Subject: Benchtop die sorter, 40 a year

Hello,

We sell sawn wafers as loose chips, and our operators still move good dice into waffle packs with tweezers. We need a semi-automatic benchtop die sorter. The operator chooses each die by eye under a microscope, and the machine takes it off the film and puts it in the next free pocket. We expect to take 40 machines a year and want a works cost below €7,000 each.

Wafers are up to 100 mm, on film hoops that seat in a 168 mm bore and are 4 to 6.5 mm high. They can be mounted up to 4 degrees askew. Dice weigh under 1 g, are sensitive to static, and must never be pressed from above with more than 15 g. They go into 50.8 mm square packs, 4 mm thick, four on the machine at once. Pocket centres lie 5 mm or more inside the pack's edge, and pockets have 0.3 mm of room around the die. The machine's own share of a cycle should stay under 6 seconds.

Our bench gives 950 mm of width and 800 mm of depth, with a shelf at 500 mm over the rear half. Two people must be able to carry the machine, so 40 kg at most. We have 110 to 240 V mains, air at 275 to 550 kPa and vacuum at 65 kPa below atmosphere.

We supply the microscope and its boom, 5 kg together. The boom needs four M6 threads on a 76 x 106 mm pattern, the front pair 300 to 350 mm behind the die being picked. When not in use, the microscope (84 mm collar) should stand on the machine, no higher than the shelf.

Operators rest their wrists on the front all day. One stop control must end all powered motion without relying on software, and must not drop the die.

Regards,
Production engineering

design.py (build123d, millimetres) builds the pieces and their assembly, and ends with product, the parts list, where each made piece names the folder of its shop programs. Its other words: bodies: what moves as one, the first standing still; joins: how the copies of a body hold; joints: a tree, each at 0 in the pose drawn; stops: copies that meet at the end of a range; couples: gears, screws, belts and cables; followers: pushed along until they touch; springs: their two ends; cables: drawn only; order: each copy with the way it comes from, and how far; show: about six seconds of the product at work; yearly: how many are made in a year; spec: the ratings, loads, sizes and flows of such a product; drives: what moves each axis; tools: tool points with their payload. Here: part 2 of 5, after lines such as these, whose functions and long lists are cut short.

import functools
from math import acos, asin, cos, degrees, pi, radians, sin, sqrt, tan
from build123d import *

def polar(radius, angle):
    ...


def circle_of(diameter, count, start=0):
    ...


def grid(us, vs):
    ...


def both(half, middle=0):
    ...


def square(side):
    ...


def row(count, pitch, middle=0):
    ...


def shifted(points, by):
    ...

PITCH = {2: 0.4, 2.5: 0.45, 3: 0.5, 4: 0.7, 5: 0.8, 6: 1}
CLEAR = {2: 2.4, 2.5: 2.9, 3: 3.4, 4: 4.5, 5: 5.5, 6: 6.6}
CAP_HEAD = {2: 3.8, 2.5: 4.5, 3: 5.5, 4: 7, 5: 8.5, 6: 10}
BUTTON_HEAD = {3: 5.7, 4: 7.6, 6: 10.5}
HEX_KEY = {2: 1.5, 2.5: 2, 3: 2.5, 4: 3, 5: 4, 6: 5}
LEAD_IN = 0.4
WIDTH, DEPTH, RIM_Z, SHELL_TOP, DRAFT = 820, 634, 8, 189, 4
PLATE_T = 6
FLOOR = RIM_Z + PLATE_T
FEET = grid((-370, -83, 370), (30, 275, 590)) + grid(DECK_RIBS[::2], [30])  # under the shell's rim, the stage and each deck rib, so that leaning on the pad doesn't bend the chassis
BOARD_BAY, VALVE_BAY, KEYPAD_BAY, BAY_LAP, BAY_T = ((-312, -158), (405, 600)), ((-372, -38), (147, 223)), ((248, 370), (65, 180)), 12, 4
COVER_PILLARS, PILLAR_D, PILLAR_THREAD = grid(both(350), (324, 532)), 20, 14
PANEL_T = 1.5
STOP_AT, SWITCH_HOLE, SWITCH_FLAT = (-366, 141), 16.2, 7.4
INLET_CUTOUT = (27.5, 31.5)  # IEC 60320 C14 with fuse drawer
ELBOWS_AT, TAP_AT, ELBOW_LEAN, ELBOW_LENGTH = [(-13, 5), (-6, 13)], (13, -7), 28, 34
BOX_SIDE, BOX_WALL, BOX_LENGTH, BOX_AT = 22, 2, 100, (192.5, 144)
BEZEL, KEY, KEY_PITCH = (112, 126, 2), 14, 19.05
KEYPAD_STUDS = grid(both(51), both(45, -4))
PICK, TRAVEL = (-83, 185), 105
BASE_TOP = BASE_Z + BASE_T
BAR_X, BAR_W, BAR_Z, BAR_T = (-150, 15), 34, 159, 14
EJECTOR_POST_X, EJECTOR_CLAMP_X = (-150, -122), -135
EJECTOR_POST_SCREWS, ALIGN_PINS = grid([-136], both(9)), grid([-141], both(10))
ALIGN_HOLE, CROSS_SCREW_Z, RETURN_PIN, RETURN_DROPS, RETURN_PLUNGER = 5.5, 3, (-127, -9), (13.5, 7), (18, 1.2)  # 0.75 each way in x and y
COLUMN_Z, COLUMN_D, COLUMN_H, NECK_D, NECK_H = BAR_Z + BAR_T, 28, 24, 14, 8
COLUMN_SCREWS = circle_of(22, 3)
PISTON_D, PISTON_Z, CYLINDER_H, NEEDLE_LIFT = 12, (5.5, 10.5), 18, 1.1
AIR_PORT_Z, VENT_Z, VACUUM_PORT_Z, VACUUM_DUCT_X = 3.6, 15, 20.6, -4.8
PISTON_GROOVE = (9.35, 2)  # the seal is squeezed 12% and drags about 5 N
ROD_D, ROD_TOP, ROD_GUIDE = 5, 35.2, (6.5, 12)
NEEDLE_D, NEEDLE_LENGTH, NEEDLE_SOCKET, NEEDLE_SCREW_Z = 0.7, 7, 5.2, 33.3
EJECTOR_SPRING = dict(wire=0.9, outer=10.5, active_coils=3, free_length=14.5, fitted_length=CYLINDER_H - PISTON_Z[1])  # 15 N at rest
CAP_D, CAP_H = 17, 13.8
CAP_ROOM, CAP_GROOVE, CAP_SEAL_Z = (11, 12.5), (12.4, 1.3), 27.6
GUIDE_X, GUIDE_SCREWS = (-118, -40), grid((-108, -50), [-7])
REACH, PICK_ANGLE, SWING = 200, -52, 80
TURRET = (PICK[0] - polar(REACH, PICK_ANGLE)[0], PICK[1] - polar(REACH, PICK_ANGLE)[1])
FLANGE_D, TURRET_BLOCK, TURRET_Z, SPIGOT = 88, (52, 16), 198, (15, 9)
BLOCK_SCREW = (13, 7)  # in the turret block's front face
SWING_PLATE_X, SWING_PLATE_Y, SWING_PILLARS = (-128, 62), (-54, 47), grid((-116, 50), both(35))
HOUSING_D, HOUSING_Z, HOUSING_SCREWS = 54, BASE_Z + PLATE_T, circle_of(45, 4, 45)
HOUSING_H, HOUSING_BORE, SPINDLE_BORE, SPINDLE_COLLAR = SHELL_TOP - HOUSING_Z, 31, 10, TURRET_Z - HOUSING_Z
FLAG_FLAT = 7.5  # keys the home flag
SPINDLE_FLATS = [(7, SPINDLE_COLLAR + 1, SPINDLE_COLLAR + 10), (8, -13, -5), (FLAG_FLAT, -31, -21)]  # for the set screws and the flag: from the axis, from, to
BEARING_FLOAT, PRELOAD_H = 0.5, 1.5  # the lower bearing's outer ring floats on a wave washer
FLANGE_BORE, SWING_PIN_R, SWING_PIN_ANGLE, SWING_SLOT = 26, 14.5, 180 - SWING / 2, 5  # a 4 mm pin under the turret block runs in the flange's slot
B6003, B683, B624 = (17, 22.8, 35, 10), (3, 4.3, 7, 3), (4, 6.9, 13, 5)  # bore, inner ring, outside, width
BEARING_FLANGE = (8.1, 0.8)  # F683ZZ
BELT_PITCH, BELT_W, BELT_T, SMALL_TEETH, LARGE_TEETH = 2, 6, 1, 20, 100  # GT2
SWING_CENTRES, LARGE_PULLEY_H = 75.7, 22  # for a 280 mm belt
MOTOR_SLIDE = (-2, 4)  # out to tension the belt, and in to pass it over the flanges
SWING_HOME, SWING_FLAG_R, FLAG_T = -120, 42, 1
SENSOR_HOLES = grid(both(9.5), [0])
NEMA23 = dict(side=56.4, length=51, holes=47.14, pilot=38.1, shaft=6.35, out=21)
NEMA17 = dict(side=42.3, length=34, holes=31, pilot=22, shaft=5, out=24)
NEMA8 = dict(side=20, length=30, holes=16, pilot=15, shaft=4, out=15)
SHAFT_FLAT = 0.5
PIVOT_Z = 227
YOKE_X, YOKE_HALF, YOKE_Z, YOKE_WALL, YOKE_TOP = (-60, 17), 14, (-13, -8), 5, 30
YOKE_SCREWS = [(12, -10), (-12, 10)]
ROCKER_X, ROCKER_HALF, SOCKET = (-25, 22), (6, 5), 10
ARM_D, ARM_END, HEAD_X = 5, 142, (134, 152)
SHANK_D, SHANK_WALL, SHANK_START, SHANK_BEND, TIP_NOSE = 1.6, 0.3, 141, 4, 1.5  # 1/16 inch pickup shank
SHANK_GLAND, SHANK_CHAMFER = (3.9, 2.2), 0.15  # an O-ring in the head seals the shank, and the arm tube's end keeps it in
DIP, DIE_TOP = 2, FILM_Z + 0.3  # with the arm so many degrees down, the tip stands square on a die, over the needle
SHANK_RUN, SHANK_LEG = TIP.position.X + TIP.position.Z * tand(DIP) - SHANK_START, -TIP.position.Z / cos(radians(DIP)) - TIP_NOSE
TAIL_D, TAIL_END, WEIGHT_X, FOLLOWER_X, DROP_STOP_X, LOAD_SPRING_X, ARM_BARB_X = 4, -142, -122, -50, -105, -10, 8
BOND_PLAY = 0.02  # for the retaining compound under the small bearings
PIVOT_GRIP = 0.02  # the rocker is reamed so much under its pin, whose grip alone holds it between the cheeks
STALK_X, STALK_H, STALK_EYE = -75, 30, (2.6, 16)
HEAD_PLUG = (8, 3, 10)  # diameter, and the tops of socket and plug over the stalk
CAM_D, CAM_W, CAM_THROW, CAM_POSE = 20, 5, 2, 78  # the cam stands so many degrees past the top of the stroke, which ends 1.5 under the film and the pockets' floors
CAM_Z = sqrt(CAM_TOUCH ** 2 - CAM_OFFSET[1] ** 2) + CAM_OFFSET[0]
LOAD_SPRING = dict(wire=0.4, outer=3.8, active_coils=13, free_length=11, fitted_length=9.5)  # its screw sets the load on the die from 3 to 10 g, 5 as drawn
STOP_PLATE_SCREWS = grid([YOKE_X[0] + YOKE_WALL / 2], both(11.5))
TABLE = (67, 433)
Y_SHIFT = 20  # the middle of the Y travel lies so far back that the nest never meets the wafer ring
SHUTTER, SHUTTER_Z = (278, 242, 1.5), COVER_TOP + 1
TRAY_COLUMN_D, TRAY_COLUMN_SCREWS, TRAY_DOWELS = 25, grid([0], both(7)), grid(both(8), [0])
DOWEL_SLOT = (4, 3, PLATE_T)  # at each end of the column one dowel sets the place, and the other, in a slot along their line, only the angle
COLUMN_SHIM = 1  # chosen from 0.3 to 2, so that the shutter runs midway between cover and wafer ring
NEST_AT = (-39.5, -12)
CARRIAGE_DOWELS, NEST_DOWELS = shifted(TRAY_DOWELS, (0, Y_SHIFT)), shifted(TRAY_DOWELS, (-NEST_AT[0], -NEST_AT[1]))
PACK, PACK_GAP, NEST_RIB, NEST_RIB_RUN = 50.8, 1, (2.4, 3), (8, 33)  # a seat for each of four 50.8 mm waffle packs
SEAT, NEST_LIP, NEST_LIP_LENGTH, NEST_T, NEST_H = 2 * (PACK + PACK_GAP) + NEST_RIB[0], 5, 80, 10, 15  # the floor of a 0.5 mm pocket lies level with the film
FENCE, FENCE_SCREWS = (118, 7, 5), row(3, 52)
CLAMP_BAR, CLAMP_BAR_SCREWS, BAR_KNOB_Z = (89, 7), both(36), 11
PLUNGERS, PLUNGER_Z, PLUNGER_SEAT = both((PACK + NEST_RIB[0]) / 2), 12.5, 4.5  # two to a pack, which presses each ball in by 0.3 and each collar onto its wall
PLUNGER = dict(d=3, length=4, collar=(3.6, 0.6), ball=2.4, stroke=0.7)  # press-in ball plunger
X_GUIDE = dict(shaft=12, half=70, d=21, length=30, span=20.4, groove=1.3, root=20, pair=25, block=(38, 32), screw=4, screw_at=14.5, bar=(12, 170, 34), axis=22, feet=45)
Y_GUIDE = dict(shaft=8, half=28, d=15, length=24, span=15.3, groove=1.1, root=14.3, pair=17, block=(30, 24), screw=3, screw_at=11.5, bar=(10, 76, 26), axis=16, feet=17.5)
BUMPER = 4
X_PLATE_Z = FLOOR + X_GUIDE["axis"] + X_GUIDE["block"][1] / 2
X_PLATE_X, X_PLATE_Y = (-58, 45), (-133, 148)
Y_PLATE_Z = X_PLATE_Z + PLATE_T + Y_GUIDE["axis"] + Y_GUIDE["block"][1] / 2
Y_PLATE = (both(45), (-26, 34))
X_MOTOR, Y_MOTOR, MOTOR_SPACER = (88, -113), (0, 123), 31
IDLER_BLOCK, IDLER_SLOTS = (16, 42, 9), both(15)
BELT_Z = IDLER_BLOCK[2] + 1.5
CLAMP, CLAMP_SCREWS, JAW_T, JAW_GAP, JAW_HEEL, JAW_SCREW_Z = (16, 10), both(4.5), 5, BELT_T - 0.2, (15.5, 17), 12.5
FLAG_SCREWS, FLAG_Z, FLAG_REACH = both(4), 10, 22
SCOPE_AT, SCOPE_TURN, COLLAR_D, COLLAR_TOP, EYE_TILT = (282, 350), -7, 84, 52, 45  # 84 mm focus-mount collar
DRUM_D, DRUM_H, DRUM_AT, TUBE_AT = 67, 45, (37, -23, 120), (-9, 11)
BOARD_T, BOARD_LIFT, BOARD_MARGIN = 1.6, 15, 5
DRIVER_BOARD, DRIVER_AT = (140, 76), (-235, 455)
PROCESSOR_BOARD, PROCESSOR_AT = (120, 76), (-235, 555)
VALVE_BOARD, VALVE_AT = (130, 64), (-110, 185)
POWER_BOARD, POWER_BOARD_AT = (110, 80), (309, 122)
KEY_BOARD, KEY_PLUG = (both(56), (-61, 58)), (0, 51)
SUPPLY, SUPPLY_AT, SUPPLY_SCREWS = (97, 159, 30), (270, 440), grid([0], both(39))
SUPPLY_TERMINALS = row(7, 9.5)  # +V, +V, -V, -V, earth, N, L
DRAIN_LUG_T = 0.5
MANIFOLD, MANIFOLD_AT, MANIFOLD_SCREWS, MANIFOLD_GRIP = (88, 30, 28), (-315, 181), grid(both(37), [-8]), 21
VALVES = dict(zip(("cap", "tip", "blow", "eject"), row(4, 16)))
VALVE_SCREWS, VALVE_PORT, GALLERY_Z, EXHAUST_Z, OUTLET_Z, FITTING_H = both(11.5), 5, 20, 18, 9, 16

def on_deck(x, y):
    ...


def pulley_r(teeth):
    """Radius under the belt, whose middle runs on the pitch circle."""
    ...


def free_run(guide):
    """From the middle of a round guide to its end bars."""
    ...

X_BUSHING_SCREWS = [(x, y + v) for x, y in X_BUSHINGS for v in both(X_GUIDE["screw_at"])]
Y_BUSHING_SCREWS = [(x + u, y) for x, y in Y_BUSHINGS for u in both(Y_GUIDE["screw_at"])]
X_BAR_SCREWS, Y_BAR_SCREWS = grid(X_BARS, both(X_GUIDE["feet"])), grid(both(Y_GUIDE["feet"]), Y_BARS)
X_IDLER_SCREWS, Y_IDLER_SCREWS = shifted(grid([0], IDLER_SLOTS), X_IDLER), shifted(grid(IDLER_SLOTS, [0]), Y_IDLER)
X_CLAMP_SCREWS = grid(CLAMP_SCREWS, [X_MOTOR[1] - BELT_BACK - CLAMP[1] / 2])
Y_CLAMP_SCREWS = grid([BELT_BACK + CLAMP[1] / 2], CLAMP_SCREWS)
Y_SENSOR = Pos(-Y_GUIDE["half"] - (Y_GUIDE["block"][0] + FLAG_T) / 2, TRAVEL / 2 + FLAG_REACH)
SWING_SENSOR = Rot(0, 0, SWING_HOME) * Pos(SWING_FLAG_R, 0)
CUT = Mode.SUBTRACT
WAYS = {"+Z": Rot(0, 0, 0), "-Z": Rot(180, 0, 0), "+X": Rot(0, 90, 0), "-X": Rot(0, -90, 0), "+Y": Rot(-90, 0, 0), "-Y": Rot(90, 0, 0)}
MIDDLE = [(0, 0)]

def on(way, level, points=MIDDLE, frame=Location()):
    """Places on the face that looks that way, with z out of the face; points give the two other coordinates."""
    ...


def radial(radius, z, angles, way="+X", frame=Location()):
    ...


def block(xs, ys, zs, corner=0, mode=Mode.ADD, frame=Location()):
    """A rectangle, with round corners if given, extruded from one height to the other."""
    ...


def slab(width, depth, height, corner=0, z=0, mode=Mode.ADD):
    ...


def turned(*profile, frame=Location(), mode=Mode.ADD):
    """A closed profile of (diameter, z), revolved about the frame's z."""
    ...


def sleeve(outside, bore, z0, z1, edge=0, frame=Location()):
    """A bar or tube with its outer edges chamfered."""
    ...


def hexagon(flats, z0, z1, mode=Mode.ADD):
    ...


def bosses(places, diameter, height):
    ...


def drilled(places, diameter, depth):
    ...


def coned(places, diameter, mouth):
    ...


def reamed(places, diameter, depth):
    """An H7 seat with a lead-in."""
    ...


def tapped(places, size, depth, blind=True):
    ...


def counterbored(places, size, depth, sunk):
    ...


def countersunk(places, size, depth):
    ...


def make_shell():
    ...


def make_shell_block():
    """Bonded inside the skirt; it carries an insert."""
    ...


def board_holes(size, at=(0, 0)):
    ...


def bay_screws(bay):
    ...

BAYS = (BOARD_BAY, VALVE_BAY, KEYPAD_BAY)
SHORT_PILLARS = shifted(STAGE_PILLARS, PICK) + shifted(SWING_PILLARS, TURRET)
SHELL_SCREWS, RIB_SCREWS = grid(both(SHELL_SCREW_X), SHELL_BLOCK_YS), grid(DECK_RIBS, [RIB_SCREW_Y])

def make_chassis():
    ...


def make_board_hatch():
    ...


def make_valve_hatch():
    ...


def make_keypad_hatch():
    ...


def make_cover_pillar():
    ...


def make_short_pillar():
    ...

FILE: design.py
# ---------------------------------------------------------------- ejector


def make_ejector_post():
    """Two spring plungers in it push the bar's return pin right and forward, against the three thumb screws."""
    height, half = BAR_Z - BASE_TOP, BAR_W / 2 - 1
    plungers = [(on("-X", EJECTOR_POST_X[0], [(RETURN_PIN[1], height - RETURN_DROPS[0])]), RETURN_PIN[0] - EJECTOR_POST_X[0]), (on("+Y", half, [(RETURN_PIN[0], height - RETURN_DROPS[1])]), half - RETURN_PIN[1])]
    with BuildPart() as p:
        block(EJECTOR_POST_X, both(half), (0, height), 1)
        drilled(on("+Z", height, [RETURN_PIN]), ALIGN_HOLE, 18)
        for mouth, depth in plungers:
            drilled(mouth, CLEAR[5], 8)
            tapped(mouth, 5, depth, False)
        tapped(on("-Z", 0, EJECTOR_POST_SCREWS), 4, 10)
        tapped(on("+Z", height, [(EJECTOR_CLAMP_X, 0)]), 6, 14)
        reamed(on("+Z", height, ALIGN_PINS), 4, 9)
    return p.part


def make_ejector_bar():
    """Two thumb screws at its end and a cross screw at its back shift it on the post's pins, to bring the needle under the tip; the knob clamps it."""
    with BuildPart() as p:
        block(BAR_X, both(BAR_W / 2), (0, BAR_T))
        fillet(p.edges().filter_by(Axis.Z).group_by(Axis.X)[-1], 15)
        drilled(on("+Z", BAR_T, [(EJECTOR_CLAMP_X, 0)]), 7.5, BAR_T)
        drilled(on("+Z", BAR_T, ALIGN_PINS), ALIGN_HOLE, BAR_T)
        reamed(on("-Z", 0, [RETURN_PIN]), 4, 10)
        tapped(on("+Y", BAR_W / 2, [(ALIGN_PINS[1][0], CROSS_SCREW_Z)]), 3, BAR_W / 2 - ALIGN_PINS[1][1], False)
        tapped(on("-X", BAR_X[0], [(y, BAR_T / 2) for _, y in ALIGN_PINS]), 4, ALIGN_PINS[0][0] - BAR_X[0], False)
        counterbored(on("-Z", 0, COLUMN_SCREWS), 3, BAR_T, 4)
        tapped(on("+Z", BAR_T, GUIDE_SCREWS), 3, 8)
    return p.part


def make_hose_guide():
    with BuildPart() as p:
        block(GUIDE_X, (-12, 8), (0, 9), 1)
        block((-100, -88), (-12, 8), (9, 17.5))
        drilled(on("+Z", 9, GUIDE_SCREWS), CLEAR[3], 9)
    return p.part


def make_ejector_column():
    """Air under the piston lifts the needle; vacuum rises through the duct into the cap, and the vent keeps it off the piston."""
    neck, top, (low, high) = NECK_D - 0.05, COLUMN_H + NECK_H, both(CAP_GROOVE[1] / 2, CAP_SEAL_Z)
    with BuildPart() as p:
        turned((16, 0), (COLUMN_D - 1, 0), (COLUMN_D, 0.5), (COLUMN_D, COLUMN_H - 0.5), (COLUMN_D - 1, COLUMN_H), (neck, COLUMN_H), (neck, low), (CAP_GROOVE[0], low), (CAP_GROOVE[0], high), (neck, high),
               (neck, top - 0.5), (neck - 1, top), (0, top), (0, CYLINDER_H), (PISTON_D, CYLINDER_H), (PISTON_D, 1.6), (PISTON_D + 0.8, 1.2), (16, 1.2))
        reamed(on("+Z", top), ROD_GUIDE[0], top)
        tapped(on("-Z", 0, COLUMN_SCREWS), 3, 8)
        tapped(radial(COLUMN_D / 2, AIR_PORT_Z, [180]) + radial(COLUMN_D / 2, VACUUM_PORT_Z, [180]), 3, 4)
        drilled(radial(COLUMN_D / 2, AIR_PORT_Z, [180]) + radial(COLUMN_D / 2, VACUUM_PORT_Z, [180]), 1.5, COLUMN_D / 2 + VACUUM_DUCT_X)
        drilled(radial(COLUMN_D / 2, VENT_Z, [90]), 1.5, COLUMN_D / 2)
        drilled(on("+Z", top, [(VACUUM_DUCT_X, 0)]), 1.5, top - VACUUM_PORT_Z + 1)
    return p.part


def make_ejector_guide():
    with BuildPart() as p:
        sleeve(ROD_GUIDE[0] + 0.03, 0, 0, ROD_GUIDE[1], 0.2)
        reamed(on("-Z", 0), ROD_D, ROD_GUIDE[1])
    return p.part


def make_ejector_piston():
    """Two set screws in its rod centre and clamp the needle, which is changed from above with the cap pulled off."""
    (low, high), run, rod, stop, top = PISTON_Z, PISTON_D - 0.08, ROD_D - 0.04, CYLINDER_H - NEEDLE_LIFT, ROD_TOP
    seal = both(PISTON_GROOVE[1] / 2, sum(PISTON_Z) / 2)
    with BuildPart() as p:
        turned((0, 0), (3.4, 0), (3.4, low), (run - 0.6, low), (run, low + 0.3), (run, seal[0]), (PISTON_GROOVE[0], seal[0]), (PISTON_GROOVE[0], seal[1]), (run, seal[1]), (run, high - 0.3), (run - 0.6, high),
               (8, high), (8, stop), (rod, stop), (rod, top - 0.3), (rod - 0.6, top), (0, top))
        drilled(on("+Z", top), NEEDLE_D + 0.05, NEEDLE_SOCKET)
        tapped(radial(rod / 2, NEEDLE_SCREW_Z, [0]), 2, rod, False)
    return p.part


def make_ejector_cap():
    with BuildPart() as p:
        turned((NECK_D + 0.8, 0), (CAP_D, 0), (CAP_D, CAP_H - 3), (CAP_D - 5, CAP_H), (0, CAP_H), (0, CAP_ROOM[1]), CAP_ROOM, (CAP_ROOM[0], NECK_H + 2), (NECK_D, NECK_H + 2), (NECK_D, 0.8))
        drilled(on("+Z", CAP_H, MIDDLE + circle_of(7, 6)), 1, 1.5)
    return p.part


def make_ejector_spring():
    return coil(EJECTOR_SPRING)


# ---------------------------------------------------------------- turret and arm


def make_swing_plate():
    """The motor slides in its slots to take the belt and tension it."""
    motor, slide = (sum(MOTOR_SLIDE) / 2 - SWING_CENTRES, 0), MOTOR_SLIDE[1] - MOTOR_SLIDE[0]
    with BuildPart() as p:
        block(SWING_PLATE_X, SWING_PLATE_Y, (0, PLATE_T), 8)
        with BuildSketch():
            with Locations(motor):
                SlotCenterToCenter(slide, NEMA23["pilot"] + 0.4)
            with Locations(*shifted(square(NEMA23["holes"]), motor)):
                SlotCenterToCenter(slide, CLEAR[4])
        extrude(amount=PLATE_T, mode=CUT)
        drilled(on("+Z", PLATE_T), HOUSING_BORE, PLATE_T)
        drilled(on("+Z", PLATE_T, SWING_PILLARS), CLEAR[6], PLATE_T)
        drilled(on("+Z", PLATE_T, HOUSING_SCREWS), CLEAR[4], PLATE_T)
        tapped(on("+Z", PLATE_T, SENSOR_HOLES, SWING_SENSOR), 3, PLATE_T, False)
    return p.part


def make_turret_housing():
    seat, width, top = B6003[2], B6003[3], HOUSING_H
    lower = BEARING_FLOAT + width + PRELOAD_H
    with BuildPart() as p:
        turned((seat + 1, 0), (HOUSING_D - 1, 0), (HOUSING_D, 0.5), (HOUSING_D, top - 0.5), (HOUSING_D - 1, top), (seat + 1, top), (seat, top - 0.5), (seat, top - width), (HOUSING_BORE, top - width), (HOUSING_BORE, lower), (seat, lower), (seat, 0.5))
        tapped(on("-Z", 0, HOUSING_SCREWS) + on("+Z", top, HOUSING_SCREWS), 4, 10)
    return p.part


def make_turret_flange():
    """Holds the upper bearing down; the ends of its slot stop the swing."""
    with BuildPart() as p:
        sleeve(FLANGE_D, FLANGE_BORE, 0, PLATE_T)
        with BuildSketch():
            with BuildLine(mode=Mode.PRIVATE) as track:
                CenterArc((0, 0), SWING_PIN_R, SWING_PIN_ANGLE, SWING)
            SlotArc(track.edge(), SWING_SLOT)
        extrude(amount=PLATE_T, dir=(0, 0, 1), mode=CUT)
        countersunk(on("+Z", PLATE_T, HOUSING_SCREWS), 4, PLATE_T)
    return p.part


def make_spindle():
    """Hollow, for the lift motor's lead and the tip's vacuum; z = 0 is the housing's foot."""
    journal, collar, end = B6003[0], SPINDLE_COLLAR, -LARGE_PULLEY_H - 8
    spigot, top = SPIGOT[0] - 0.02, collar + SPIGOT[1]
    with BuildPart() as p:
        turned((SPINDLE_BORE, end), (journal - 1.6, end), (journal, end + 0.8), (journal, HOUSING_H), (21.5, HOUSING_H), (21.5, collar), (spigot, collar), (spigot, top - 0.5), (spigot - 1, top), (SPINDLE_BORE + 2, top), (SPINDLE_BORE, top - 1))
        for height, *span in SPINDLE_FLATS:
            block(both(10), (-10, -height), span, mode=CUT)
    return p.part


def make_spindle_spacer():
    """Carries the nut's force from one inner ring to the other, past the balls."""
    with BuildPart() as p:
        sleeve(22, B6003[0] + 0.5, BEARING_FLOAT + B6003[3], HOUSING_H - B6003[3], 0.3)
    return p.part


def make_swing_flag():
    inner = SWING_FLAG_R - FLAG_T / 2
    with BuildPart() as p:
        with BuildSketch(Plane.XZ) as side:
            Polygon((10, 0), (inner + FLAG_T, 0), (inner + FLAG_T, 11), (inner, 11), (inner, FLAG_T), (10, FLAG_T), align=None)
            fillet(side.vertices().sort_by_distance((inner, FLAG_T, 0))[0], FLAG_T)
            fillet(side.vertices().sort_by_distance((inner + FLAG_T, 0, 0))[0], 2 * FLAG_T)
        extrude(amount=4, both=True)
        sleeve(28, 17.2, 0, FLAG_T)
        block(both(6), (-10, -FLAG_FLAT - 0.05), (0, FLAG_T), frame=Rot(0, 0, -SWING_HOME))  # keyed on the spindle's flat
    return p.part


def make_turret_block():
    side, height = TURRET_BLOCK
    with BuildPart() as p:
        slab(side, side, height, 4)
        block(both(side), both(3.5), (SPIGOT[1], height), mode=CUT)  # the lead leaves to the left, the tube to the right
        reamed(on("-Z", 0), SPIGOT[0], height)
        tapped(on("+Z", height, YOKE_SCREWS, Rot(0, 0, PICK_ANGLE)), 3, 6)
        drilled(on("-Y", -side / 2, [(0, 4.5)]), 4.5, 10)
        tapped(on("-Y", -side / 2, [(0, 4.5)]), 4, side / 2, False)
        reamed(on("-Z", 0, [polar(SWING_PIN_R, SWING_PIN_ANGLE)]), 4, 7)
        tapped(on("-Y", -side / 2, [BLOCK_SCREW]), 3, 7)
    return p.part


def make_yoke():
    """Two cheeks carry the arm's bearings, and the rear wall the lift motor."""
    wall = (YOKE_X[0], YOKE_X[0] + YOKE_WALL)
    with BuildPart() as p:
        block(YOKE_X, both(YOKE_HALF), YOKE_Z)
        block(wall, both(YOKE_HALF), (YOKE_Z[1], YOKE_TOP))
        for ys in ((-YOKE_HALF, -ROCKER_HALF[0] - 1), (ROCKER_HALF[0] + 1, YOKE_HALF)):
            block(both(7), ys, (YOKE_Z[1], 7))
        reamed(on("+Y", YOKE_HALF) + on("-Y", -YOKE_HALF), B683[2] + BOND_PLAY, YOKE_HALF)
        drilled(on("+Z", YOKE_Z[1], YOKE_SCREWS), CLEAR[3], 5)
        drilled(on("+Z", YOKE_Z[1], [(LOAD_SPRING_X, 0)]), 4.3, 3)
        drilled(on("-X", wall[0], [(0, CAM_Z)]), NEMA8["pilot"], YOKE_WALL)
        drilled(on("-X", wall[0], shifted(square(NEMA8["holes"]), (0, CAM_Z))), CLEAR[2], YOKE_WALL)
        drilled(on("-X", wall[0], [(0, 0.3)]), 10, YOKE_WALL)
        drilled(on("+Z", YOKE_Z[1], [(FOLLOWER_X, 0)]), 9, 1)
        tapped(on("+Z", YOKE_TOP, STOP_PLATE_SCREWS), 2, 6)
    return p.part


def make_rocker():
    """Arm and tail are bonded in reamed sockets, which keep them in line."""
    half_y, half_z = ROCKER_HALF
    with BuildPart() as p:
        block(ROCKER_X, both(half_y), both(half_z))
        reamed(on("+Y", half_y), B683[0] - PIVOT_GRIP, 2 * half_y)
        reamed(on("+X", ROCKER_X[1]), ARM_D + 0.03, SOCKET + 0.6)
        drilled(on("+X", ROCKER_X[1]), 2.8, ROCKER_X[1] - ARM_BARB_X + 2)
        tapped(on("+Z", half_z, [(ARM_BARB_X, 0)]), 3, 3.5)
        reamed(on("-X", ROCKER_X[0]), TAIL_D, SOCKET + 0.6)
        tapped(on("+Z", half_z, [(LOAD_SPRING_X, 0)]), 5, 2 * half_z, False)
    return p.part


def make_arm_tube():
    with BuildPart() as p:
        sleeve(ARM_D, ARM_D - 2, 0, ARM_END - ROCKER_X[1] + SOCKET)
    return p.part


def make_tail_rod():
    with BuildPart() as p:
        sleeve(TAIL_D - BOND_PLAY, 0, 0, ROCKER_X[0] + SOCKET - TAIL_END)
    return p.part


def make_trim_weight():
    """Balances the arm to about 3 g on the die; the load spring gives the rest."""
    with BuildPart() as p:
        sleeve(10, TAIL_D + 0.1, 0, 18, 1)
        tapped(radial(5, 9, [0]), 2, 5, False)
    return p.part


def make_pickup_head():
    length = HEAD_X[1] - HEAD_X[0]
    with BuildPart() as p:
        block((0, length), both(4), both(4), 1)
        drilled(on("-X", 0), ARM_D + 0.1, ARM_END - HEAD_X[0])
        drilled(on("-X", ARM_END - HEAD_X[0]), *SHANK_GLAND)
        drilled(on("+X", length), SHANK_D + 0.05, length)
        tapped(on("+Z", 4, [(length - 4, 0)]), 2, 4, False)
    return p.part


def make_tip_shank():
    with BuildPart() as p:
        with BuildLine(Plane.XZ):
            FilletPolyline((0, 0), (SHANK_RUN, 0), *shifted([polar(SHANK_LEG, DIP - 90)], (SHANK_RUN, 0)), radius=SHANK_BEND)
        with BuildSketch(Plane.YZ):
            Circle(SHANK_D / 2)
            Circle(SHANK_D / 2 - SHANK_WALL, mode=CUT)
        sweep()
        chamfer([end.outer_wire().edge() for end in p.faces().filter_by(GeomType.PLANE)], SHANK_CHAMFER)
    return p.part


def make_lift_cam():
    """An eccentric; its set screw lies in the half that the follower never reaches."""
    with BuildPart() as p:
        bosses([Pos(CAM_THROW, 0)], CAM_D, CAM_W)
        reamed(on("+Z", CAM_W), NEMA8["shaft"], CAM_W)
        tapped(on("+Y", CAM_D / 2, [(0, CAM_W / 2)]), 2.5, CAM_D / 2, False)
    return p.part


def make_stop_plate():
    with BuildPart() as p:
        block((DROP_STOP_X - 7, YOKE_X[0] + YOKE_WALL + 1), both(YOKE_HALF + 1), (0, 3))
        chamfer(p.edges().filter_by(Axis.Z).group_by(Axis.X)[0], 9)
        block((YOKE_X[0], FOLLOWER_X + 6), both(6), (0, 3), 2)
        drilled(on("+Z", 3, STOP_PLATE_SCREWS), CLEAR[2], 3)
        tapped(on("+Z", 3, [(DROP_STOP_X, 0)]), 3, 3, False)
        tapped(on("+Z", 3, [(FOLLOWER_X, 0)]), 4, 3, False)
        drilled(on("+Z", 3, [(STALK_X, 0)]), 6.1, 3)
    return p.part


def make_lead_stalk():
    with BuildPart() as p:
        sleeve(6, 4, 0, STALK_H)
        drilled(radial(3, STALK_EYE[1], [0]), STALK_EYE[0], 3)  # for the sensor's cores and the static drain
    return p.part


def make_load_spring():
    return coil(LOAD_SPRING)


def coil(spring):
    with BuildPart() as p:
        sleeve(spring["outer"], spring["outer"] - 2 * spring["wire"], 0, spring["fitted_length"])
    return p.part




def end_bar(guide, belt_gap=0):
    """Holds both shafts, which run along x."""
    thick, _, height = guide["bar"]
    shafts = both(guide["half"])
    with BuildPart() as p:
        slab(*guide["bar"])
        if belt_gap:
            block(both(thick), both(belt_gap / 2), (BELT_Z - 2.5, height), mode=CUT)
        reamed(on("+X", thick / 2, grid(shafts, [guide["axis"]])), guide["shaft"], thick)
        tapped(on("+Z", height, grid([0], shafts)), 4, height - guide["axis"], False)
        counterbored(on("+Z", height, grid([0], both(guide["feet"]))), 4, height, height - 19.5)
    return p.part


def make_x_end_bar():
    return end_bar(X_GUIDE)


def make_y_end_bar():
    return end_bar(Y_GUIDE, 20)


def guide_shaft(guide):
    with BuildPart() as p:
        sleeve(guide["shaft"], 0, *both(free_run(guide) + guide["bar"][0]), 0.8)
    return p.part


def make_x_shaft():
    return guide_shaft(X_GUIDE)


def make_y_shaft():
    return guide_shaft(Y_GUIDE)


def bushing_block(guide):
    """Lies between the ball bushing's two circlips; the bore runs along x."""
    (width, height), span = guide["block"], guide["span"]
    with BuildPart() as p:
        slab(span, width, height, z=-height / 2)
        reamed(on("+X", span / 2), guide["d"], span)
        tapped(on("+Z", height / 2, grid([0], both(guide["screw_at"]))), guide["screw"], 8)
        tapped(on("+Y", width / 2, grid(FLAG_SCREWS, [FLAG_Z - guide["axis"]])), 2.5, 5)
    return p.part


def make_x_bushing_block():
    return bushing_block(X_GUIDE)


def make_y_bushing_block():
    return bushing_block(Y_GUIDE)


def bumper(guide):
    with BuildPart() as p:
        sleeve(guide["d"], 0.975 * guide["shaft"], 0, BUMPER)
    return p.part


def make_x_bumper():
    return bumper(X_GUIDE)


def make_y_bumper():
    return bumper(Y_GUIDE)


def make_x_carriage():
    with BuildPart() as p:
        block(X_PLATE_X, X_PLATE_Y, (0, PLATE_T), 6)
        block((-30, 28), both(38), (0, PLATE_T), 8, CUT)
        drilled(on("+Z", PLATE_T, [Y_MOTOR]), NEMA17["pilot"] + 0.4, PLATE_T)
        countersunk(on("+Z", PLATE_T, X_BUSHING_SCREWS), 4, PLATE_T)
        countersunk(on("+Z", PLATE_T, X_CLAMP_SCREWS + shifted(square(NEMA17["holes"]), Y_MOTOR)), 3, PLATE_T)
        tapped(on("+Z", PLATE_T, Y_BAR_SCREWS + Y_IDLER_SCREWS), 4, PLATE_T, False)
        tapped(on("+Z", PLATE_T, SENSOR_HOLES, Y_SENSOR), 3, PLATE_T, False)
    return p.part


def dowel_slot(at):
    """Up from the underside, along x."""
    with BuildSketch(mode=Mode.PRIVATE) as outline:
        with Locations(at):
            SlotOverall(*DOWEL_SLOT[:2])
    extrude(outline.sketch, DOWEL_SLOT[2], mode=CUT)


def make_y_carriage():
    with BuildPart() as p:
        block(*Y_PLATE, (0, PLATE_T), 3)
        drilled(on("+Z", PLATE_T, Y_BUSHING_SCREWS), CLEAR[3], PLATE_T)
        countersunk(on("+Z", PLATE_T, Y_CLAMP_SCREWS), 3, PLATE_T)
        drilled(on("+Z", PLATE_T, TRAY_COLUMN_SCREWS, Pos(0, Y_SHIFT)), CLEAR[4], PLATE_T)
        reamed(on("+Z", PLATE_T, CARRIAGE_DOWELS[:1]), 3, PLATE_T)
        dowel_slot(CARRIAGE_DOWELS[1])
    return p.part


def make_motor_spacer():
    with BuildPart() as p:
        sleeve(10, CLEAR[4], 0, MOTOR_SPACER, 0.3)
    return p.part


def make_idler_block():
    """Its slots let it slide along x to tension the belt."""
    with BuildPart() as p:
        with BuildSketch():
            RectangleRounded(*IDLER_BLOCK[:2], 2)
            with Locations(*grid([0], IDLER_SLOTS)):
                SlotOverall(9, CLEAR[4], mode=CUT)
        extrude(amount=IDLER_BLOCK[2])
        tapped(on("+Z", IDLER_BLOCK[2]), 5, IDLER_BLOCK[2], False)
    return p.part


def belt_clamp(height):
    """Hangs from a carriage behind the belt, whose lower edge is z = 0."""
    with BuildPart() as p:
        block(both(CLAMP[0] / 2), (-CLAMP[1], 0), (-1, height))
        tapped(on("+Z", height, grid(CLAMP_SCREWS, [-CLAMP[1] / 2])), 3, 7)
        drilled(on("+Y", 0, [(0, JAW_SCREW_Z)]), CLEAR[3], CLAMP[1])
    return p.part


def make_x_belt_clamp():
    return belt_clamp(X_PLATE_Z - FLOOR - BELT_Z)


def make_y_belt_clamp():
    return belt_clamp(Y_PLATE_Z - X_PLATE_Z - PLATE_T - BELT_Z)


def make_belt_jaw():
    """Rocks on its heel and bites the belt. Its screw comes through the clamp from outside the loop, over the guide shaft."""
    with BuildPart() as p:
        block(both(CLAMP[0] / 2), (JAW_GAP, JAW_GAP + JAW_T), (-1, JAW_HEEL[1]))
        block(both(CLAMP[0] / 2), (0, JAW_GAP), JAW_HEEL)
        tapped(on("+Y", JAW_GAP + JAW_T, [(0, JAW_SCREW_Z)]), 3, JAW_T, False)
    return p.part


def make_home_flag():
    with BuildPart() as p:
        block((-7.5, FLAG_REACH + 3), both(4), (0, FLAG_T), 1)
        drilled(on("+Z", FLAG_T, grid(FLAG_SCREWS, [0])), CLEAR[2.5], FLAG_T)
    return p.part


def make_tray_column():
    height = SHUTTER_Z - COLUMN_SHIM - Y_PLATE_Z - PLATE_T
    with BuildPart() as p:
        sleeve(TRAY_COLUMN_D, 0, 0, height, 0.5)
        tapped(on("-Z", 0, TRAY_COLUMN_SCREWS) + on("+Z", height, TRAY_COLUMN_SCREWS), 4, 10)
        reamed(on("-Z", 0, TRAY_DOWELS) + on("+Z", height, TRAY_DOWELS), 3, 9)
    return p.part


def make_column_shim():
    with BuildPart() as p:
        sleeve(TRAY_COLUMN_D, 0, 0, COLUMN_SHIM)
        drilled(on("+Z", COLUMN_SHIM, TRAY_COLUMN_SCREWS), CLEAR[4], COLUMN_SHIM)
        drilled(on("+Z", COLUMN_SHIM, TRAY_DOWELS), 3.2, COLUMN_SHIM)
    return p.part


def make_shutter():
    """Travels with the nest and keeps the cover's window shut."""
    with BuildPart() as p:
        slab(*SHUTTER, corner=2)
        drilled(on("+Z", SHUTTER[2], TRAY_COLUMN_SCREWS), CLEAR[4], SHUTTER[2])
        drilled(on("+Z", SHUTTER[2], TRAY_DOWELS), 3.2, SHUTTER[2])
    return p.part


def plunger_seats(places, depth=PLUNGER_SEAT):
    """H7 seats, whose edge is only broken, so that the collar keeps a face to bear on."""
    drilled(places, PLUNGER["d"], depth)
    coned(places, PLUNGER["d"], PLUNGER["d"] + 0.2)


def make_tray_nest():
    """Sprung balls press each pack against two of the ribs, so it is held with or without its neighbours."""
    half = SEAT / 2
    with BuildPart() as p:
        block(both(half + NEST_LIP), (-half, half + FENCE[1]), (0, NEST_T))
        for xs in ((-half - NEST_LIP, -half), (half, half + NEST_LIP)):
            block(xs, both(NEST_LIP_LENGTH / 2), (NEST_T, NEST_H))
        for angle in range(0, 360, 90):
            block(NEST_RIB_RUN, both(NEST_RIB[0] / 2), (NEST_T, NEST_T + NEST_RIB[1]), frame=Rot(0, 0, angle))
        reamed(on("-Z", 0, NEST_DOWELS[:1]), 3, NEST_T)
        dowel_slot(NEST_DOWELS[1])
        countersunk(on("+Z", NEST_T, shifted(TRAY_COLUMN_SCREWS, (-NEST_AT[0], -NEST_AT[1]))), 4, NEST_T)
        tapped(on("+Z", NEST_T, grid(FENCE_SCREWS, [half + FENCE[1] / 2])), 3, NEST_T, False)
        tapped(on("-Y", -half, grid(CLAMP_BAR_SCREWS, [NEST_T / 2])), 3, 6)
        plunger_seats(on("+X", half + NEST_LIP, grid(PLUNGERS, [PLUNGER_Z])) + on("-X", -half - NEST_LIP, grid(PLUNGERS, [PLUNGER_Z])), NEST_LIP)
    return p.part


def make_nest_fence():
    with BuildPart() as p:
        slab(*FENCE, corner=1)
        drilled(on("+Z", FENCE[2], grid(FENCE_SCREWS, [0])), CLEAR[3], FENCE[2])
        plunger_seats(on("-Y", -FENCE[1] / 2, grid(PLUNGERS, [PLUNGER_Z - NEST_T])))
    return p.part


def make_nest_bar():
    length, thick = CLAMP_BAR
    with BuildPart() as p:
        block(both(length / 2), (-thick, 0), (0, NEST_H))
        countersunk(on("-Y", -thick, grid(CLAMP_BAR_SCREWS, [NEST_T / 2])), 3, thick)
        plunger_seats(on("+Y", 0, grid(PLUNGERS, [PLUNGER_Z])))
        tapped(radial(length / 2, BAR_KNOB_Z, (0, 180), frame=Pos(0, -thick / 2)), 3, 7)
    return p.part


# ---------------------------------------------------------------- boards and manifold


def bare_board(xs, ys, holes):
    with BuildPart() as p:
        block(xs, ys, (0, BOARD_T))
        drilled(on("+Z", BOARD_T, holes), 3.2, BOARD_T)
    return p.part


def chassis_board(size):
    return bare_board(both(size[0] / 2), both(size[1] / 2), board_holes(size))


def make_driver_board():
    return chassis_board(DRIVER_BOARD)


def make_processor_board():
    return chassis_board(PROCESSOR_BOARD)


def make_valve_board():
    return chassis_board(VALVE_BOARD)


def make_power_board():
    return chassis_board(POWER_BOARD)


def make_keypad_board():
    return bare_board(*KEY_BOARD, KEYPAD_STUDS)


def make_manifold():
    """Vacuum enters at the left for the cap and tip valves, air at the right for the blow-off and ejector valves. Each valve has
    a supply, an outlet and an exhaust port; the tip valve's exhaust leads to the blow-off valve, the others to the open air."""
    length, depth, height = MANIFOLD
    stations = VALVES.values()
    left, right = on("-X", -length / 2, [(VALVE_PORT, GALLERY_Z)]), on("+X", length / 2, [(VALVE_PORT, GALLERY_Z)])
    outlets, gauge = on("-Y", -depth / 2, grid(stations, [OUTLET_Z])), on("+Y", depth / 2, [(VALVES["tip"], OUTLET_Z)])
    with BuildPart() as p:
        slab(*MANIFOLD, corner=1)
        tapped(left + right + outlets + gauge + on("-Y", -depth / 2, [(VALVES["tip"], EXHAUST_Z)]), 5, 5)
        drilled(left, 3.6, length / 2 + VALVES["tip"] + 2)
        drilled(right, 3.6, length / 2 - VALVES["blow"] + 2)
        drilled(outlets + gauge, 3.6, depth / 2 + 2)
        drilled(on("-Y", -depth / 2, grid(stations, [EXHAUST_Z])), 2.8, depth / 2 - VALVE_PORT + 1.5)
        for y, z in ((VALVE_PORT, GALLERY_Z), (0, OUTLET_Z), (-VALVE_PORT, EXHAUST_Z)):
            drilled(on("+Z", height, grid(stations, [y])), 2.2, height - z)
        tapped(on("+Z", height, grid(stations, VALVE_SCREWS)), 2, 5)
        counterbored(on("+Z", height, MANIFOLD_SCREWS), 4, height, height - MANIFOLD_GRIP)
    return p.part

# ---------------------------------------------------------------- bought parts


def make_screw(name):
    """A standard screw, from its name."""
    kind, size = name.split()
    d, length = (float(v) for v in size.lstrip("M").split("x"))
    tip = [(0, -length), (0.76 * d, -length), (d, 0.12 * d - length)]
    with BuildPart() as p:
        if kind == "ISO4762":
            turned(*tip, (d, 0), (CAP_HEAD[d], 0), (CAP_HEAD[d], 0.9 * d), (0.9 * CAP_HEAD[d], d), (0, d))
            hexagon(HEX_KEY[d], 0.45 * d, d, CUT)
        elif kind == "ISO7380":
            head = BUTTON_HEAD[d]
            turned(*tip, (d, 0), (head, 0), (head, 0.08 * d), (0.91 * head, 0.22 * d), (0.7 * head, 0.42 * d), (0.45 * head, 0.55 * d), (0, 0.55 * d))
            hexagon(0.8 * HEX_KEY[d], 0.22 * d, d, CUT)
        elif kind == "ISO10642":
            turned(*tip, (d, -0.62 * d), (2.24 * d, 0), (0, 0))
            hexagon(0.8 * HEX_KEY[d], -0.44 * d, 0, CUT)
        elif kind == "ISO4026":
            turned(*tip, (d, 0), (0, 0))
            hexagon(d / 2, -0.39 * min(length, 1.4 * d), 0, CUT)
        else:
            turned((0, -length), (0.6, -length), (d, 0.8 * d - length), (d, 0), (5.5, 0), (5.5, 1.4), (3.6, 2.4), (0, 2.4))
            for size in ((2.8, 0.7), (0.7, 2.8)):
                slab(*size, 2, z=1.1, mode=CUT)
    return p.part


def make_nut(thread, flats, height):
    with BuildPart() as p:
        hexagon(flats, 0, height)
        drilled(on("+Z", height), thread, height)
    return p.part


def make_ring(outside, bore, height, edge=0, z=0):
    """A washer, pin, stud, insert or bearing ring."""
    with BuildPart() as p:
        sleeve(outside, bore, z, z + height, edge)
    return p.part


def make_inner_ring(bearing):
    return make_ring(bearing[1], bearing[0], bearing[3])


def make_outer_ring(bearing):
    return make_ring(bearing[2], bearing[1] + 0.1, bearing[3])


def make_flanged_ring(bearing):
    _, bore, outside, width = bearing
    with BuildPart() as p:
        sleeve(outside, bore + 0.1, 0, width)
        sleeve(BEARING_FLANGE[0], bore + 0.1, 0, BEARING_FLANGE[1])
    return p.part


def make_o_ring(bore, cord):
    with BuildPart() as p:
        Torus((bore + cord) / 2, cord / 2)
    return p.part


def make_foot():
    with BuildPart() as p:
        turned((0, -RIM_Z), (26, -RIM_Z), (30, 0), (6, 0), (6, PLATE_T), (0, PLATE_T))
    return p.part


def make_standoff():
    with BuildPart() as p:
        hexagon(5.5, 0, BOARD_LIFT)
        bosses(on("-Z", 0), 3, 5)
        drilled(on("+Z", BOARD_LIFT), 3, 6)
    return p.part


def make_thumb_screw(thread, length, head, height, collar, neck):
    with BuildPart() as p:
        turned((0, -length), (thread - 0.8, -length), (thread, 0.4 - length), (thread, 0), (collar, 0), (collar, neck), (0, neck))
        sleeve(head, 0, neck, neck + height, head / 20)
        drilled(on("+Z", neck + height, circle_of(1.04 * head, 18)), head / 10, height)
    return p.part


def make_rail(guide):
    count = int(guide["length"] / guide["pitch"] + 0.5)
    holes = on("+Z", guide["h"], grid(row(count, guide["pitch"]), [0]))
    with BuildPart() as p:
        slab(guide["length"], guide["w"], guide["h"])
        for y in both(guide["w"] / 2):
            block(both(guide["length"]), both(1, y), (guide["h"] - 3.2, guide["h"] - 1.2), mode=CUT)
        drilled(holes, 3.5, guide["h"])
        drilled(holes, 6, guide["h"] - guide["seat"])
    return p.part


def make_ball_block(guide):
    length = guide["block_l"]
    with BuildPart() as p:
        slab(length, guide["block_w"], guide["top"] - guide["gap"], z=guide["gap"])
        slab(length, guide["w"] + 0.06, guide["h"] + 0.03, mode=CUT)
        for y in both(guide["w"] / 2):
            block(both(length / 2), both(0.97, y), (guide["h"] - 3.17, guide["h"] - 1.23))
        drilled(on("+Z", guide["top"], guide["holes"]), 3, guide["tap"])
    return p.part


def make_stepper(frame, screw=0):
    """The case, behind its face at z = 0: with tapped holes, or with a flange if no screw is given."""
    side, length = frame["side"], frame["length"]
    with BuildPart() as p:
        slab(side, side, length, side / 14, -length)
        bosses([Pos()], frame["pilot"] - 0.05, 1.5)
        drilled(on("+Z", 1.5), frame["shaft"] + 0.06, length - 1)
        drilled(on("+Z", 0, square(frame["holes"])), screw or 5, 5)
        if not screw:
            for x, y in square(side):
                block(both(10, x), both(10, y), (-length, -5), 4, CUT)
    return p.part


def make_rotor(frame):
    d = frame["shaft"]
    with BuildPart() as p:
        sleeve(d, 0, 2.55 - frame["length"], frame["out"], 0.3)
        block(both(d), (d / 2 - SHAFT_FLAT, d), (5, frame["out"]), mode=CUT)
    return p.part


def make_small_pulley(bore):
    seat = 2 * pulley_r(SMALL_TEETH)
    with BuildPart() as p:
        turned((bore, 0), (16, 0), (16, 8), (seat, 8), (seat, 15), (16, 15), (16, 16), (bore, 16))
        drilled(radial(8, 4, [90]), 3, 8)
    return p.part


def make_large_pulley():
    seat = 2 * pulley_r(LARGE_TEETH)
    with BuildPart() as p:
        turned((17, 0), (68, 0), (68, 1), (seat, 1), (seat, 8), (68, 8), (68, 9), (29, 9), (29, 16), (22, 16), (22, LARGE_PULLEY_H + BEARING_FLOAT), (17, LARGE_PULLEY_H + BEARING_FLOAT))
        drilled(radial(14.5, 12.5, [-90]), 4, 14)
    return p.part


def make_idler():
    seat = 2 * pulley_r(SMALL_TEETH)
    with BuildPart() as p:
        turned((8.06, 0.5), (18, 0.5), (18, 1.2), (seat, 1.2), (seat, 8.3), (18, 8.3), (18, 9), (8.06, 9))
    return p.part


def make_belt(teeth, other_teeth, centres):
    """A closed belt from a pulley at the origin to one along x; belts and pulleys are drawn without their teeth."""
    slant = degrees(acos((pulley_r(teeth) - pulley_r(other_teeth)) / centres))
    with BuildPart() as p:
        for extra, mode in ((BELT_T, Mode.ADD), (0, CUT)):
            near = [polar(pulley_r(teeth) + extra, angle) for angle in (slant, 180, -slant)]
            far = shifted([polar(pulley_r(other_teeth) + extra, angle) for angle in (-slant, 0, slant)], (centres, 0))
            with BuildSketch():
                with BuildLine():
                    ThreePointArc(*near)
                    Line(near[2], far[0])
                    ThreePointArc(*far)
                    Line(far[2], near[0])
                make_face()
            extrude(amount=BELT_W, dir=(0, 0, 1), mode=mode)
    return p.part


def make_ball_bushing(guide):
    with BuildPart() as p:
        sleeve(guide["d"], guide["shaft"] + 0.04, *both(guide["length"] / 2), 0.3)
        for z in (guide["span"] / 2, -guide["span"] / 2 - guide["groove"]):
            turned((guide["root"], z), (30, z), (30, z + guide["groove"]), (guide["root"], z + guide["groove"]), mode=CUT)
    return p.part


def make_circlip(guide):
    with BuildPart() as p:
        sleeve(guide["d"] + 4, guide["root"], 0, guide["groove"] - 0.1)
        block((0, 20), both(1.5), (0, 2), mode=CUT)
    return p.part


def make_fork_sensor():
    with BuildPart() as p:
        slab(25.4, 7, 3, 2)
        slab(13, 7, 13)
        slab(5, 7, 9, z=4, mode=CUT)
        drilled(on("+Z", 3, SENSOR_HOLES), 3.2, 3)
    return p.part


def make_panel_switch(poles):
    """The 16 mm body and its oblong bezel."""
    with BuildPart() as p:
        slab(25, 19, 6, 1)
        slab(19, 13, 2, 1, 4, CUT)
        turned((0, 0), (16, 0), (16, -12), (15, -12), (15, -28), (0, -28))
        block(both(8), (-9, -SWITCH_FLAT), (-28, 0), mode=CUT)
        for x, y in grid(both(4), row(poles, 6)):
            block(both(0.4, x), both(1.4, y), (-34, -28))
    return p.part


def make_switch_lens():
    with BuildPart() as p:
        slab(19, 13, 4, 1, 4)
        chamfer(p.edges().group_by(Axis.Z)[-1], 0.6)
    return p.part


def make_throttle():
    with BuildPart() as p:
        turned((0, -26), (9.5, -26), (9.5, -8), (10, -8), (10, 0), (22, 0), (22, 2), (19, 4), (12, 4), (12, 9), (0, 9))
        block((-7, 13), both(1.5), (6, 15), 1)
        bosses(on("-Z", -26, grid(both(2.6), [0])), 2.6, 6)
    return p.part


def make_grommet(bore, hole, panel):
    with BuildPart() as p:
        turned((bore, -1.5), (hole + 2, -1.5), (hole + 2, 0), (hole, 0), (hole, panel), (hole + 2, panel), (hole, panel + 1.5), (bore, panel + 1.5))
    return p.part


def make_bend_relief():
    with BuildPart() as p:
        turned((3, 0), (10, 0), (10, 3), (7, 3), (5, 10), (3, 10))
    return p.part


def make_head_socket():
    with BuildPart() as p:
        sleeve(HEAD_PLUG[0], 0, -4, HEAD_PLUG[1], 0.5)
        drilled(on("-Z", -4), 6.05, 4)
    return p.part


def make_inlet():
    width, height = INLET_CUTOUT
    with BuildPart() as p:
        slab(width + 3, height + 3, 2.5, 2)
        slab(width - 0.2, height - 0.2, 20, 1, -20)
        for x in both(width / 2):  # snap barbs
            block(both(0.5, x), both(4), (-PANEL_T - 2, -PANEL_T))
        block(both(12), (-3, 13), (-14, 3), 3, CUT)
        block(both(11), (-13, -6), (2, 3), 1, CUT)
        for x, y in ((-7, 3), (0, 7), (7, 3)):
            block(both(1, x), both(2, y), (-28, -2))
    return p.part


def make_jack():
    with BuildPart() as p:
        turned((0, -13), (6.5, -13), (6.5, -8), (8, -8), (8, 0), (10, 0), (10, 2), (5.6, 2), (5.6, -7), (2, -7), (2, 1), (0, 1))
    return p.part


def make_strap_socket():
    with BuildPart() as p:
        turned((0, -18), (3, -18), (3, -12), (6.5, -12), (6.5, -8), (8, -8), (8, 0), (12, 0), (12, 2), (4, 2), (4, -11), (0, -11))
    return p.part


def make_bulkhead():
    with BuildPart() as p:
        hexagon(14, 0, 4)
        turned((0, -16), (9.5, -16), (9.5, -8), (10, -8), (10, 0), (11, 0), (11, 12), (0, 12))
        drilled(on("+Z", 12), 4, 28)
    return p.part


def make_regulator():
    upright = Pos(0, 0, 19) * WAYS["+Y"]
    with BuildPart() as p:
        turned((0, -16), (9.5, -16), (9.5, -8), (10, -8), (10, 0), (15, 0), (15, 7), (0, 7))
        slab(25, 25, 25, 3, 6)
        turned((0, -58), (6, -58), (6, -52), (16, -50), (22, -42), (22, 20), (18, 20), (18, 24), (21, 24), (20, 40), (0, 40), frame=upright)
        bosses(on("+Z", 31), 11, 10)
        drilled(on("+Z", 41), 4, 57)
    return p.part


def make_barb(thread, length):
    with BuildPart() as p:
        hexagon(thread + 1.5, 0, 2)
        turned((0, -length), (thread, -length), (thread, 0), (2.4, 0), (2.4, 4), (3, 4), (2.2, 7), (0, 7))
        drilled(on("+Z", 7), 1.4, 12)
    return p.part


def make_line_fitting():
    """A filter or restrictor between an M5 stud and a barb."""
    with BuildPart() as p:
        turned((0, -4), (5, -4), (5, 0), (8, 0), (8, FITTING_H - 5), (2.4, FITTING_H - 5), (2.4, FITTING_H - 3), (3, FITTING_H - 3), (2.2, FITTING_H), (0, FITTING_H))
        drilled(on("+Z", FITTING_H), 1.4, FITTING_H + 4)
    return p.part


def make_hose_elbow():
    with BuildPart() as p:
        hexagon(7, 0, 5)
        turned((0, -12), (3, -12), (3, -4), (5, -4), (5, 0), (0, 0))
        turned((0, 0), (4.4, 0), (4.4, 20), (6.4, 20), (6.4, ELBOW_LENGTH - 4), (4, ELBOW_LENGTH), (0, ELBOW_LENGTH), frame=Pos(0, 0, 3) * Rot(0, ELBOW_LEAN, 0))
    return p.part


def make_vacuum_tap():
    with BuildPart() as p:
        hexagon(8, 0, 5)
        turned((0, -12), (3, -12), (3, -4), (5, -4), (5, 0), (7, 0), (7, 7), (15, 8), (15, 25), (8, 30), (8, 38), (4, 41), (0, 41))
        bosses(on("-Y", 0, [(0, 17)]), 9, 9)
    return p.part


def make_solenoid_valve():
    with BuildPart() as p:
        slab(10, 28, 8, 1)
        slab(10, 17, 20, 1, 8)
        drilled(on("+Z", 8, grid([0], VALVE_SCREWS)), 2.2, 8)
        drilled(on("-Z", 0, grid([0], row(3, VALVE_PORT))), 1.6, 3)
    return p.part


def make_vacuum_switch():
    with BuildPart() as p:
        turned((0, -4), (5, -4), (5, 0), (10, 0), (10, 24), (0, 24))
    return p.part


def make_supply():
    width, depth, height = SUPPLY
    with BuildPart() as p:
        slab(*SUPPLY)
        block(both(width / 2 - 2), (depth / 2 - 16, depth), (8, height), mode=CUT)
        for x in SUPPLY_TERMINALS:
            block(both(4, x), (depth / 2 - 13, depth / 2 - 3), (8, 18))
        for y in row(9, 13, -8):
            block(both(36), both(2, y), (height - 1, height), 1.5, CUT)
        drilled(on("-Z", 0, SUPPLY_SCREWS), 3, 5)
    return p.part


def make_terminal_cover():
    width, depth, _ = SUPPLY
    with BuildPart() as p:
        block(both(width / 2 - 2), (depth / 2 - 16, depth / 2), (8, 19.5))
        block(both(width / 2 - 3), (depth / 2 - 16, depth / 2 - 1), (8, 18.5), mode=CUT)
        for x in SUPPLY_TERMINALS:
            block(both(1.5, x), (depth / 2 - 1, depth / 2), (8, 15), mode=CUT)
    return p.part


def make_earth_lug():
    with BuildPart() as p:
        sleeve(8, 4.3, 0, 0.8)
        block((-14, -3), both(2), (0, 0.8))
        block((-14, -8), both(2), (0, 4), 1)
    return p.part


def make_drain_lug():
    with BuildPart() as p:
        sleeve(5.5, 3.2, 0, DRAIN_LUG_T)
        block((-10, -2), both(1.2), (0, DRAIN_LUG_T))
        block((-10, -6), both(1.2), (0, 2.4), 0.5)
    return p.part


def make_key():
    with BuildPart() as p:
        slab(12, 12, 4)
        slab(KEY, KEY, 7, 1, 4)
        chamfer(p.edges().group_by(Axis.Z)[-1], 0.7)
    return p.part


def make_box_button():
    with BuildPart() as p:
        slab(14, 16, 1, 1.5)
        slab(10, 11, 2, 1.5, 1)
        turned((0, 0), (10, 0), (10, -BOX_WALL), (10.7, -BOX_WALL), (9, -5), (9, -9), (0, -9))
    return p.part


def drum_frame(side):
    return Pos(side * DRUM_AT[0], *DRUM_AT[1:]) * Rot(EYE_TILT, side * 2.5, 0)


def make_scope_body():
    with BuildPart() as p:
        with BuildSketch(Plane.YZ):
            Polygon((-50, COLLAR_TOP), (48, COLLAR_TOP), (48, 104), (14, 138), (-5, 138), (-50, 93), align=None)
        extrude(amount=49, both=True)
        fillet(p.edges().filter_by(lambda edge: edge.center().Z > COLLAR_TOP + 1), 4)
        block(both(28), (-51, -49.2), (62, 76), mode=CUT)
        block(both(49), (-51, -49.4), (87, 88), mode=CUT)  # seam of the prism cover
        drilled([Pos(0, -44, 99) * Rot(EYE_TILT, 0, 0)], 4.5, 2)
        for side in (-1, 1):
            turned((0, -14), (DRUM_D - 30, -14), (DRUM_D - 6, 2), (DRUM_D, 6), (DRUM_D, DRUM_H - 1.5), (DRUM_D - 3, DRUM_H), (0, DRUM_H), frame=drum_frame(side))
            drilled(radial(DRUM_D / 2, 12, [-90 - side * 12], frame=drum_frame(side)), 4.5, 2)
    return p.part


def make_scope_collar():
    with BuildPart() as p:
        turned((0, 3), (52, 3), (52, 0), (61, 0), (63, 1), (63, 25), (COLLAR_D - 2, 25), (COLLAR_D, 26), (COLLAR_D, COLLAR_TOP), (0, COLLAR_TOP))
    return p.part


def make_eyepiece():
    with BuildPart() as p:
        turned((0, 0), (39, 0), (39, 26), (41, 27), (41, 40), (37, 41), (37, 45), (39, 46), (39, 56), (34, 58), (34, 76), (31, 78), (31, 83), (27, 87), (20, 87), (18, 84), (0, 85))
    return p.part


def make_zoom_knob():
    with BuildPart() as p:
        turned((0, 0), (13, 0), (13, 8), (19, 9), (19, 24), (17, 25), (16, 32), (14, 33), (0, 33))
    return p.part


def make_needle():
    with BuildPart() as p:
        turned((0, 0), (NEEDLE_D, 0), (NEEDLE_D, NEEDLE_LENGTH - 2.9), (0.2, NEEDLE_LENGTH), (0, NEEDLE_LENGTH))
    return p.part


def make_pickup_tip():
    with BuildPart() as p:
        turned((0.8, 0), (1.6, 0), (3.2, 2), (3.2, 4.5), (SHANK_D, 4.5), (SHANK_D, TIP_NOSE), (0.8, TIP_NOSE))
    return p.part


def make_plunger():
    """Its collar bears on z = 0."""
    d, (collar, high), ball = PLUNGER["d"], PLUNGER["collar"], PLUNGER["ball"]
    tail = high - PLUNGER["length"]
    with BuildPart() as p:
        turned((0, tail), (d - 2 * LEAD_IN, tail), (d, tail + LEAD_IN), (d, 0), (collar, 0), (collar, high), (0, high))
        with Locations((0, 0, high + PLUNGER["stroke"] - ball / 2)):
            Sphere(ball / 2)
    return p.part


def make_return_plunger():
    """Its pin is pressed half way in."""
    length, nose = RETURN_PLUNGER
    with BuildPart() as p:
        sleeve(5, 0, -length, 0, 0.4)
        bosses(on("-Z", -length), 2.4, nose)
        hexagon(1.5, -2, 0, CUT)
    return p.part


# ---------------------------------------------------------------- parts list
# Set screws and the screws of turret, arm and carriages take threadlocker, and air fittings thread sealant; neither is drawn

AL, AL_SHEET, STAINLESS, BRONZE = "aluminium 6061-T6", "aluminium 5052-H32", "stainless steel 303", "phosphor bronze"
GREEN, WHITE, BLUE, PALE_BLUE, BLACK, BRIGHT = "#b4c5ae paint", "#eeeeee paint", "#4f5a78 anodised", "#8e96b8 anodised", "#202624 anodised", "aluminium"
PIECES, SHAPES, PLACES, BODIES = {}, {}, {}, {"frame": []}


def listed(name, entry, shape, places):
    """Enters a piece, with the places of its copies on each body."""
    PIECES[name], SHAPES[name], PLACES[name] = entry, shape, []
    for body, copies in places.items():
        for place in copies if isinstance(copies, list) else [copies]:
            PLACES[name].append(place)
            BODIES.setdefault(body.replace("_", " "), []).append(f"{name}-{len(PLACES[name])}")


def made(name, shape, material, finish, more=None, **places):
    listed(name, {"folder": shape.__name__.removeprefix("make_"), "material": material, "finish": finish, **(more or {})}, shape, places)


def bought(name, sold_as, shape, more=None, **places):
    listed(name, {"bought": sold_as, **(more or {})}, functools.partial(*shape) if isinstance(shape, tuple) else shape, places)


def screws(name, sold_as, **places):
    bought(name, sold_as, (make_screw, sold_as), **places)


def unit(finish, grams, threads=None, **more):
    return {"finish": finish, "grams": grams, **({"threads": threads} if threads else {}), **more}


def thread(male, d, length, places=(Location(),), pitch=None):
    """Threads that run from each place against its z."""
    return [{"male": male, "d": d, "pitch": pitch or PITCH[d], "from": tuple(place.position), "to": tuple((place * Pos(0, 0, -length)).position)} for place in places]


def placed(name):
    shape = SHAPES[name]()
    return [place * shape for place in PLACES[name]]


def at(frame, z, points=MIDDLE, turn=0):
    return [frame * Pos(x, y, z) * Rot(0, 0, turn) for x, y in points]


BENCH, STAGE, HUB, TRAY = Location(), Pos(*PICK), Pos(*TURRET), Pos(*TABLE)
ARM = HUB * Pos(0, 0, PIVOT_Z) * Rot(0, 0, PICK_ANGLE)
FLIP = WAYS["-Z"]

# Console
BOX = on_deck(*BOX_AT) * Pos(0, 0, BOX_SIDE / 2)
made("Chassis", make_chassis, AL, BRIGHT, frame=Pos(0, 0, RIM_Z))
bought("Foot", "rubber foot 30 x 8 with M6 stud", make_foot, unit("black rubber", 12, thread(True, 6, PLATE_T, [FLIP])), frame=at(BENCH, RIM_Z, FEET))
made("Board hatch", make_board_hatch, AL, BRIGHT, frame=Pos(0, 0, RIM_Z - BAY_T))
made("Valve hatch", make_valve_hatch, AL, BRIGHT, frame=Pos(0, 0, RIM_Z - BAY_T))
made("Keypad hatch", make_keypad_hatch, AL, BRIGHT, frame=Pos(0, 0, RIM_Z - BAY_T))
screws("Hatch screw", "ISO7380 M4x10", frame=on("-Z", RIM_Z - BAY_T, sum(map(bay_screws, BAYS), [])))
made("Cover pillar", make_cover_pillar, AL, BRIGHT, frame=at(BENCH, FLOOR, COVER_PILLARS))
made("Short pillar", make_short_pillar, AL, BRIGHT, frame=at(BENCH, FLOOR, SHORT_PILLARS))
screws("Pillar screw", "ISO7380 M6x16", frame=on("-Z", RIM_Z, COVER_PILLARS + SHORT_PILLARS))
made("Shell", make_shell, "ABS V0", GREEN, frame=BENCH)
made("Shell block", make_shell_block, "ABS V0", "grey plastic", frame=[Pos(x, y, FLOOR) * Rot(0, 0, 180 * (x < 0)) for x, y in SHELL_SCREWS])
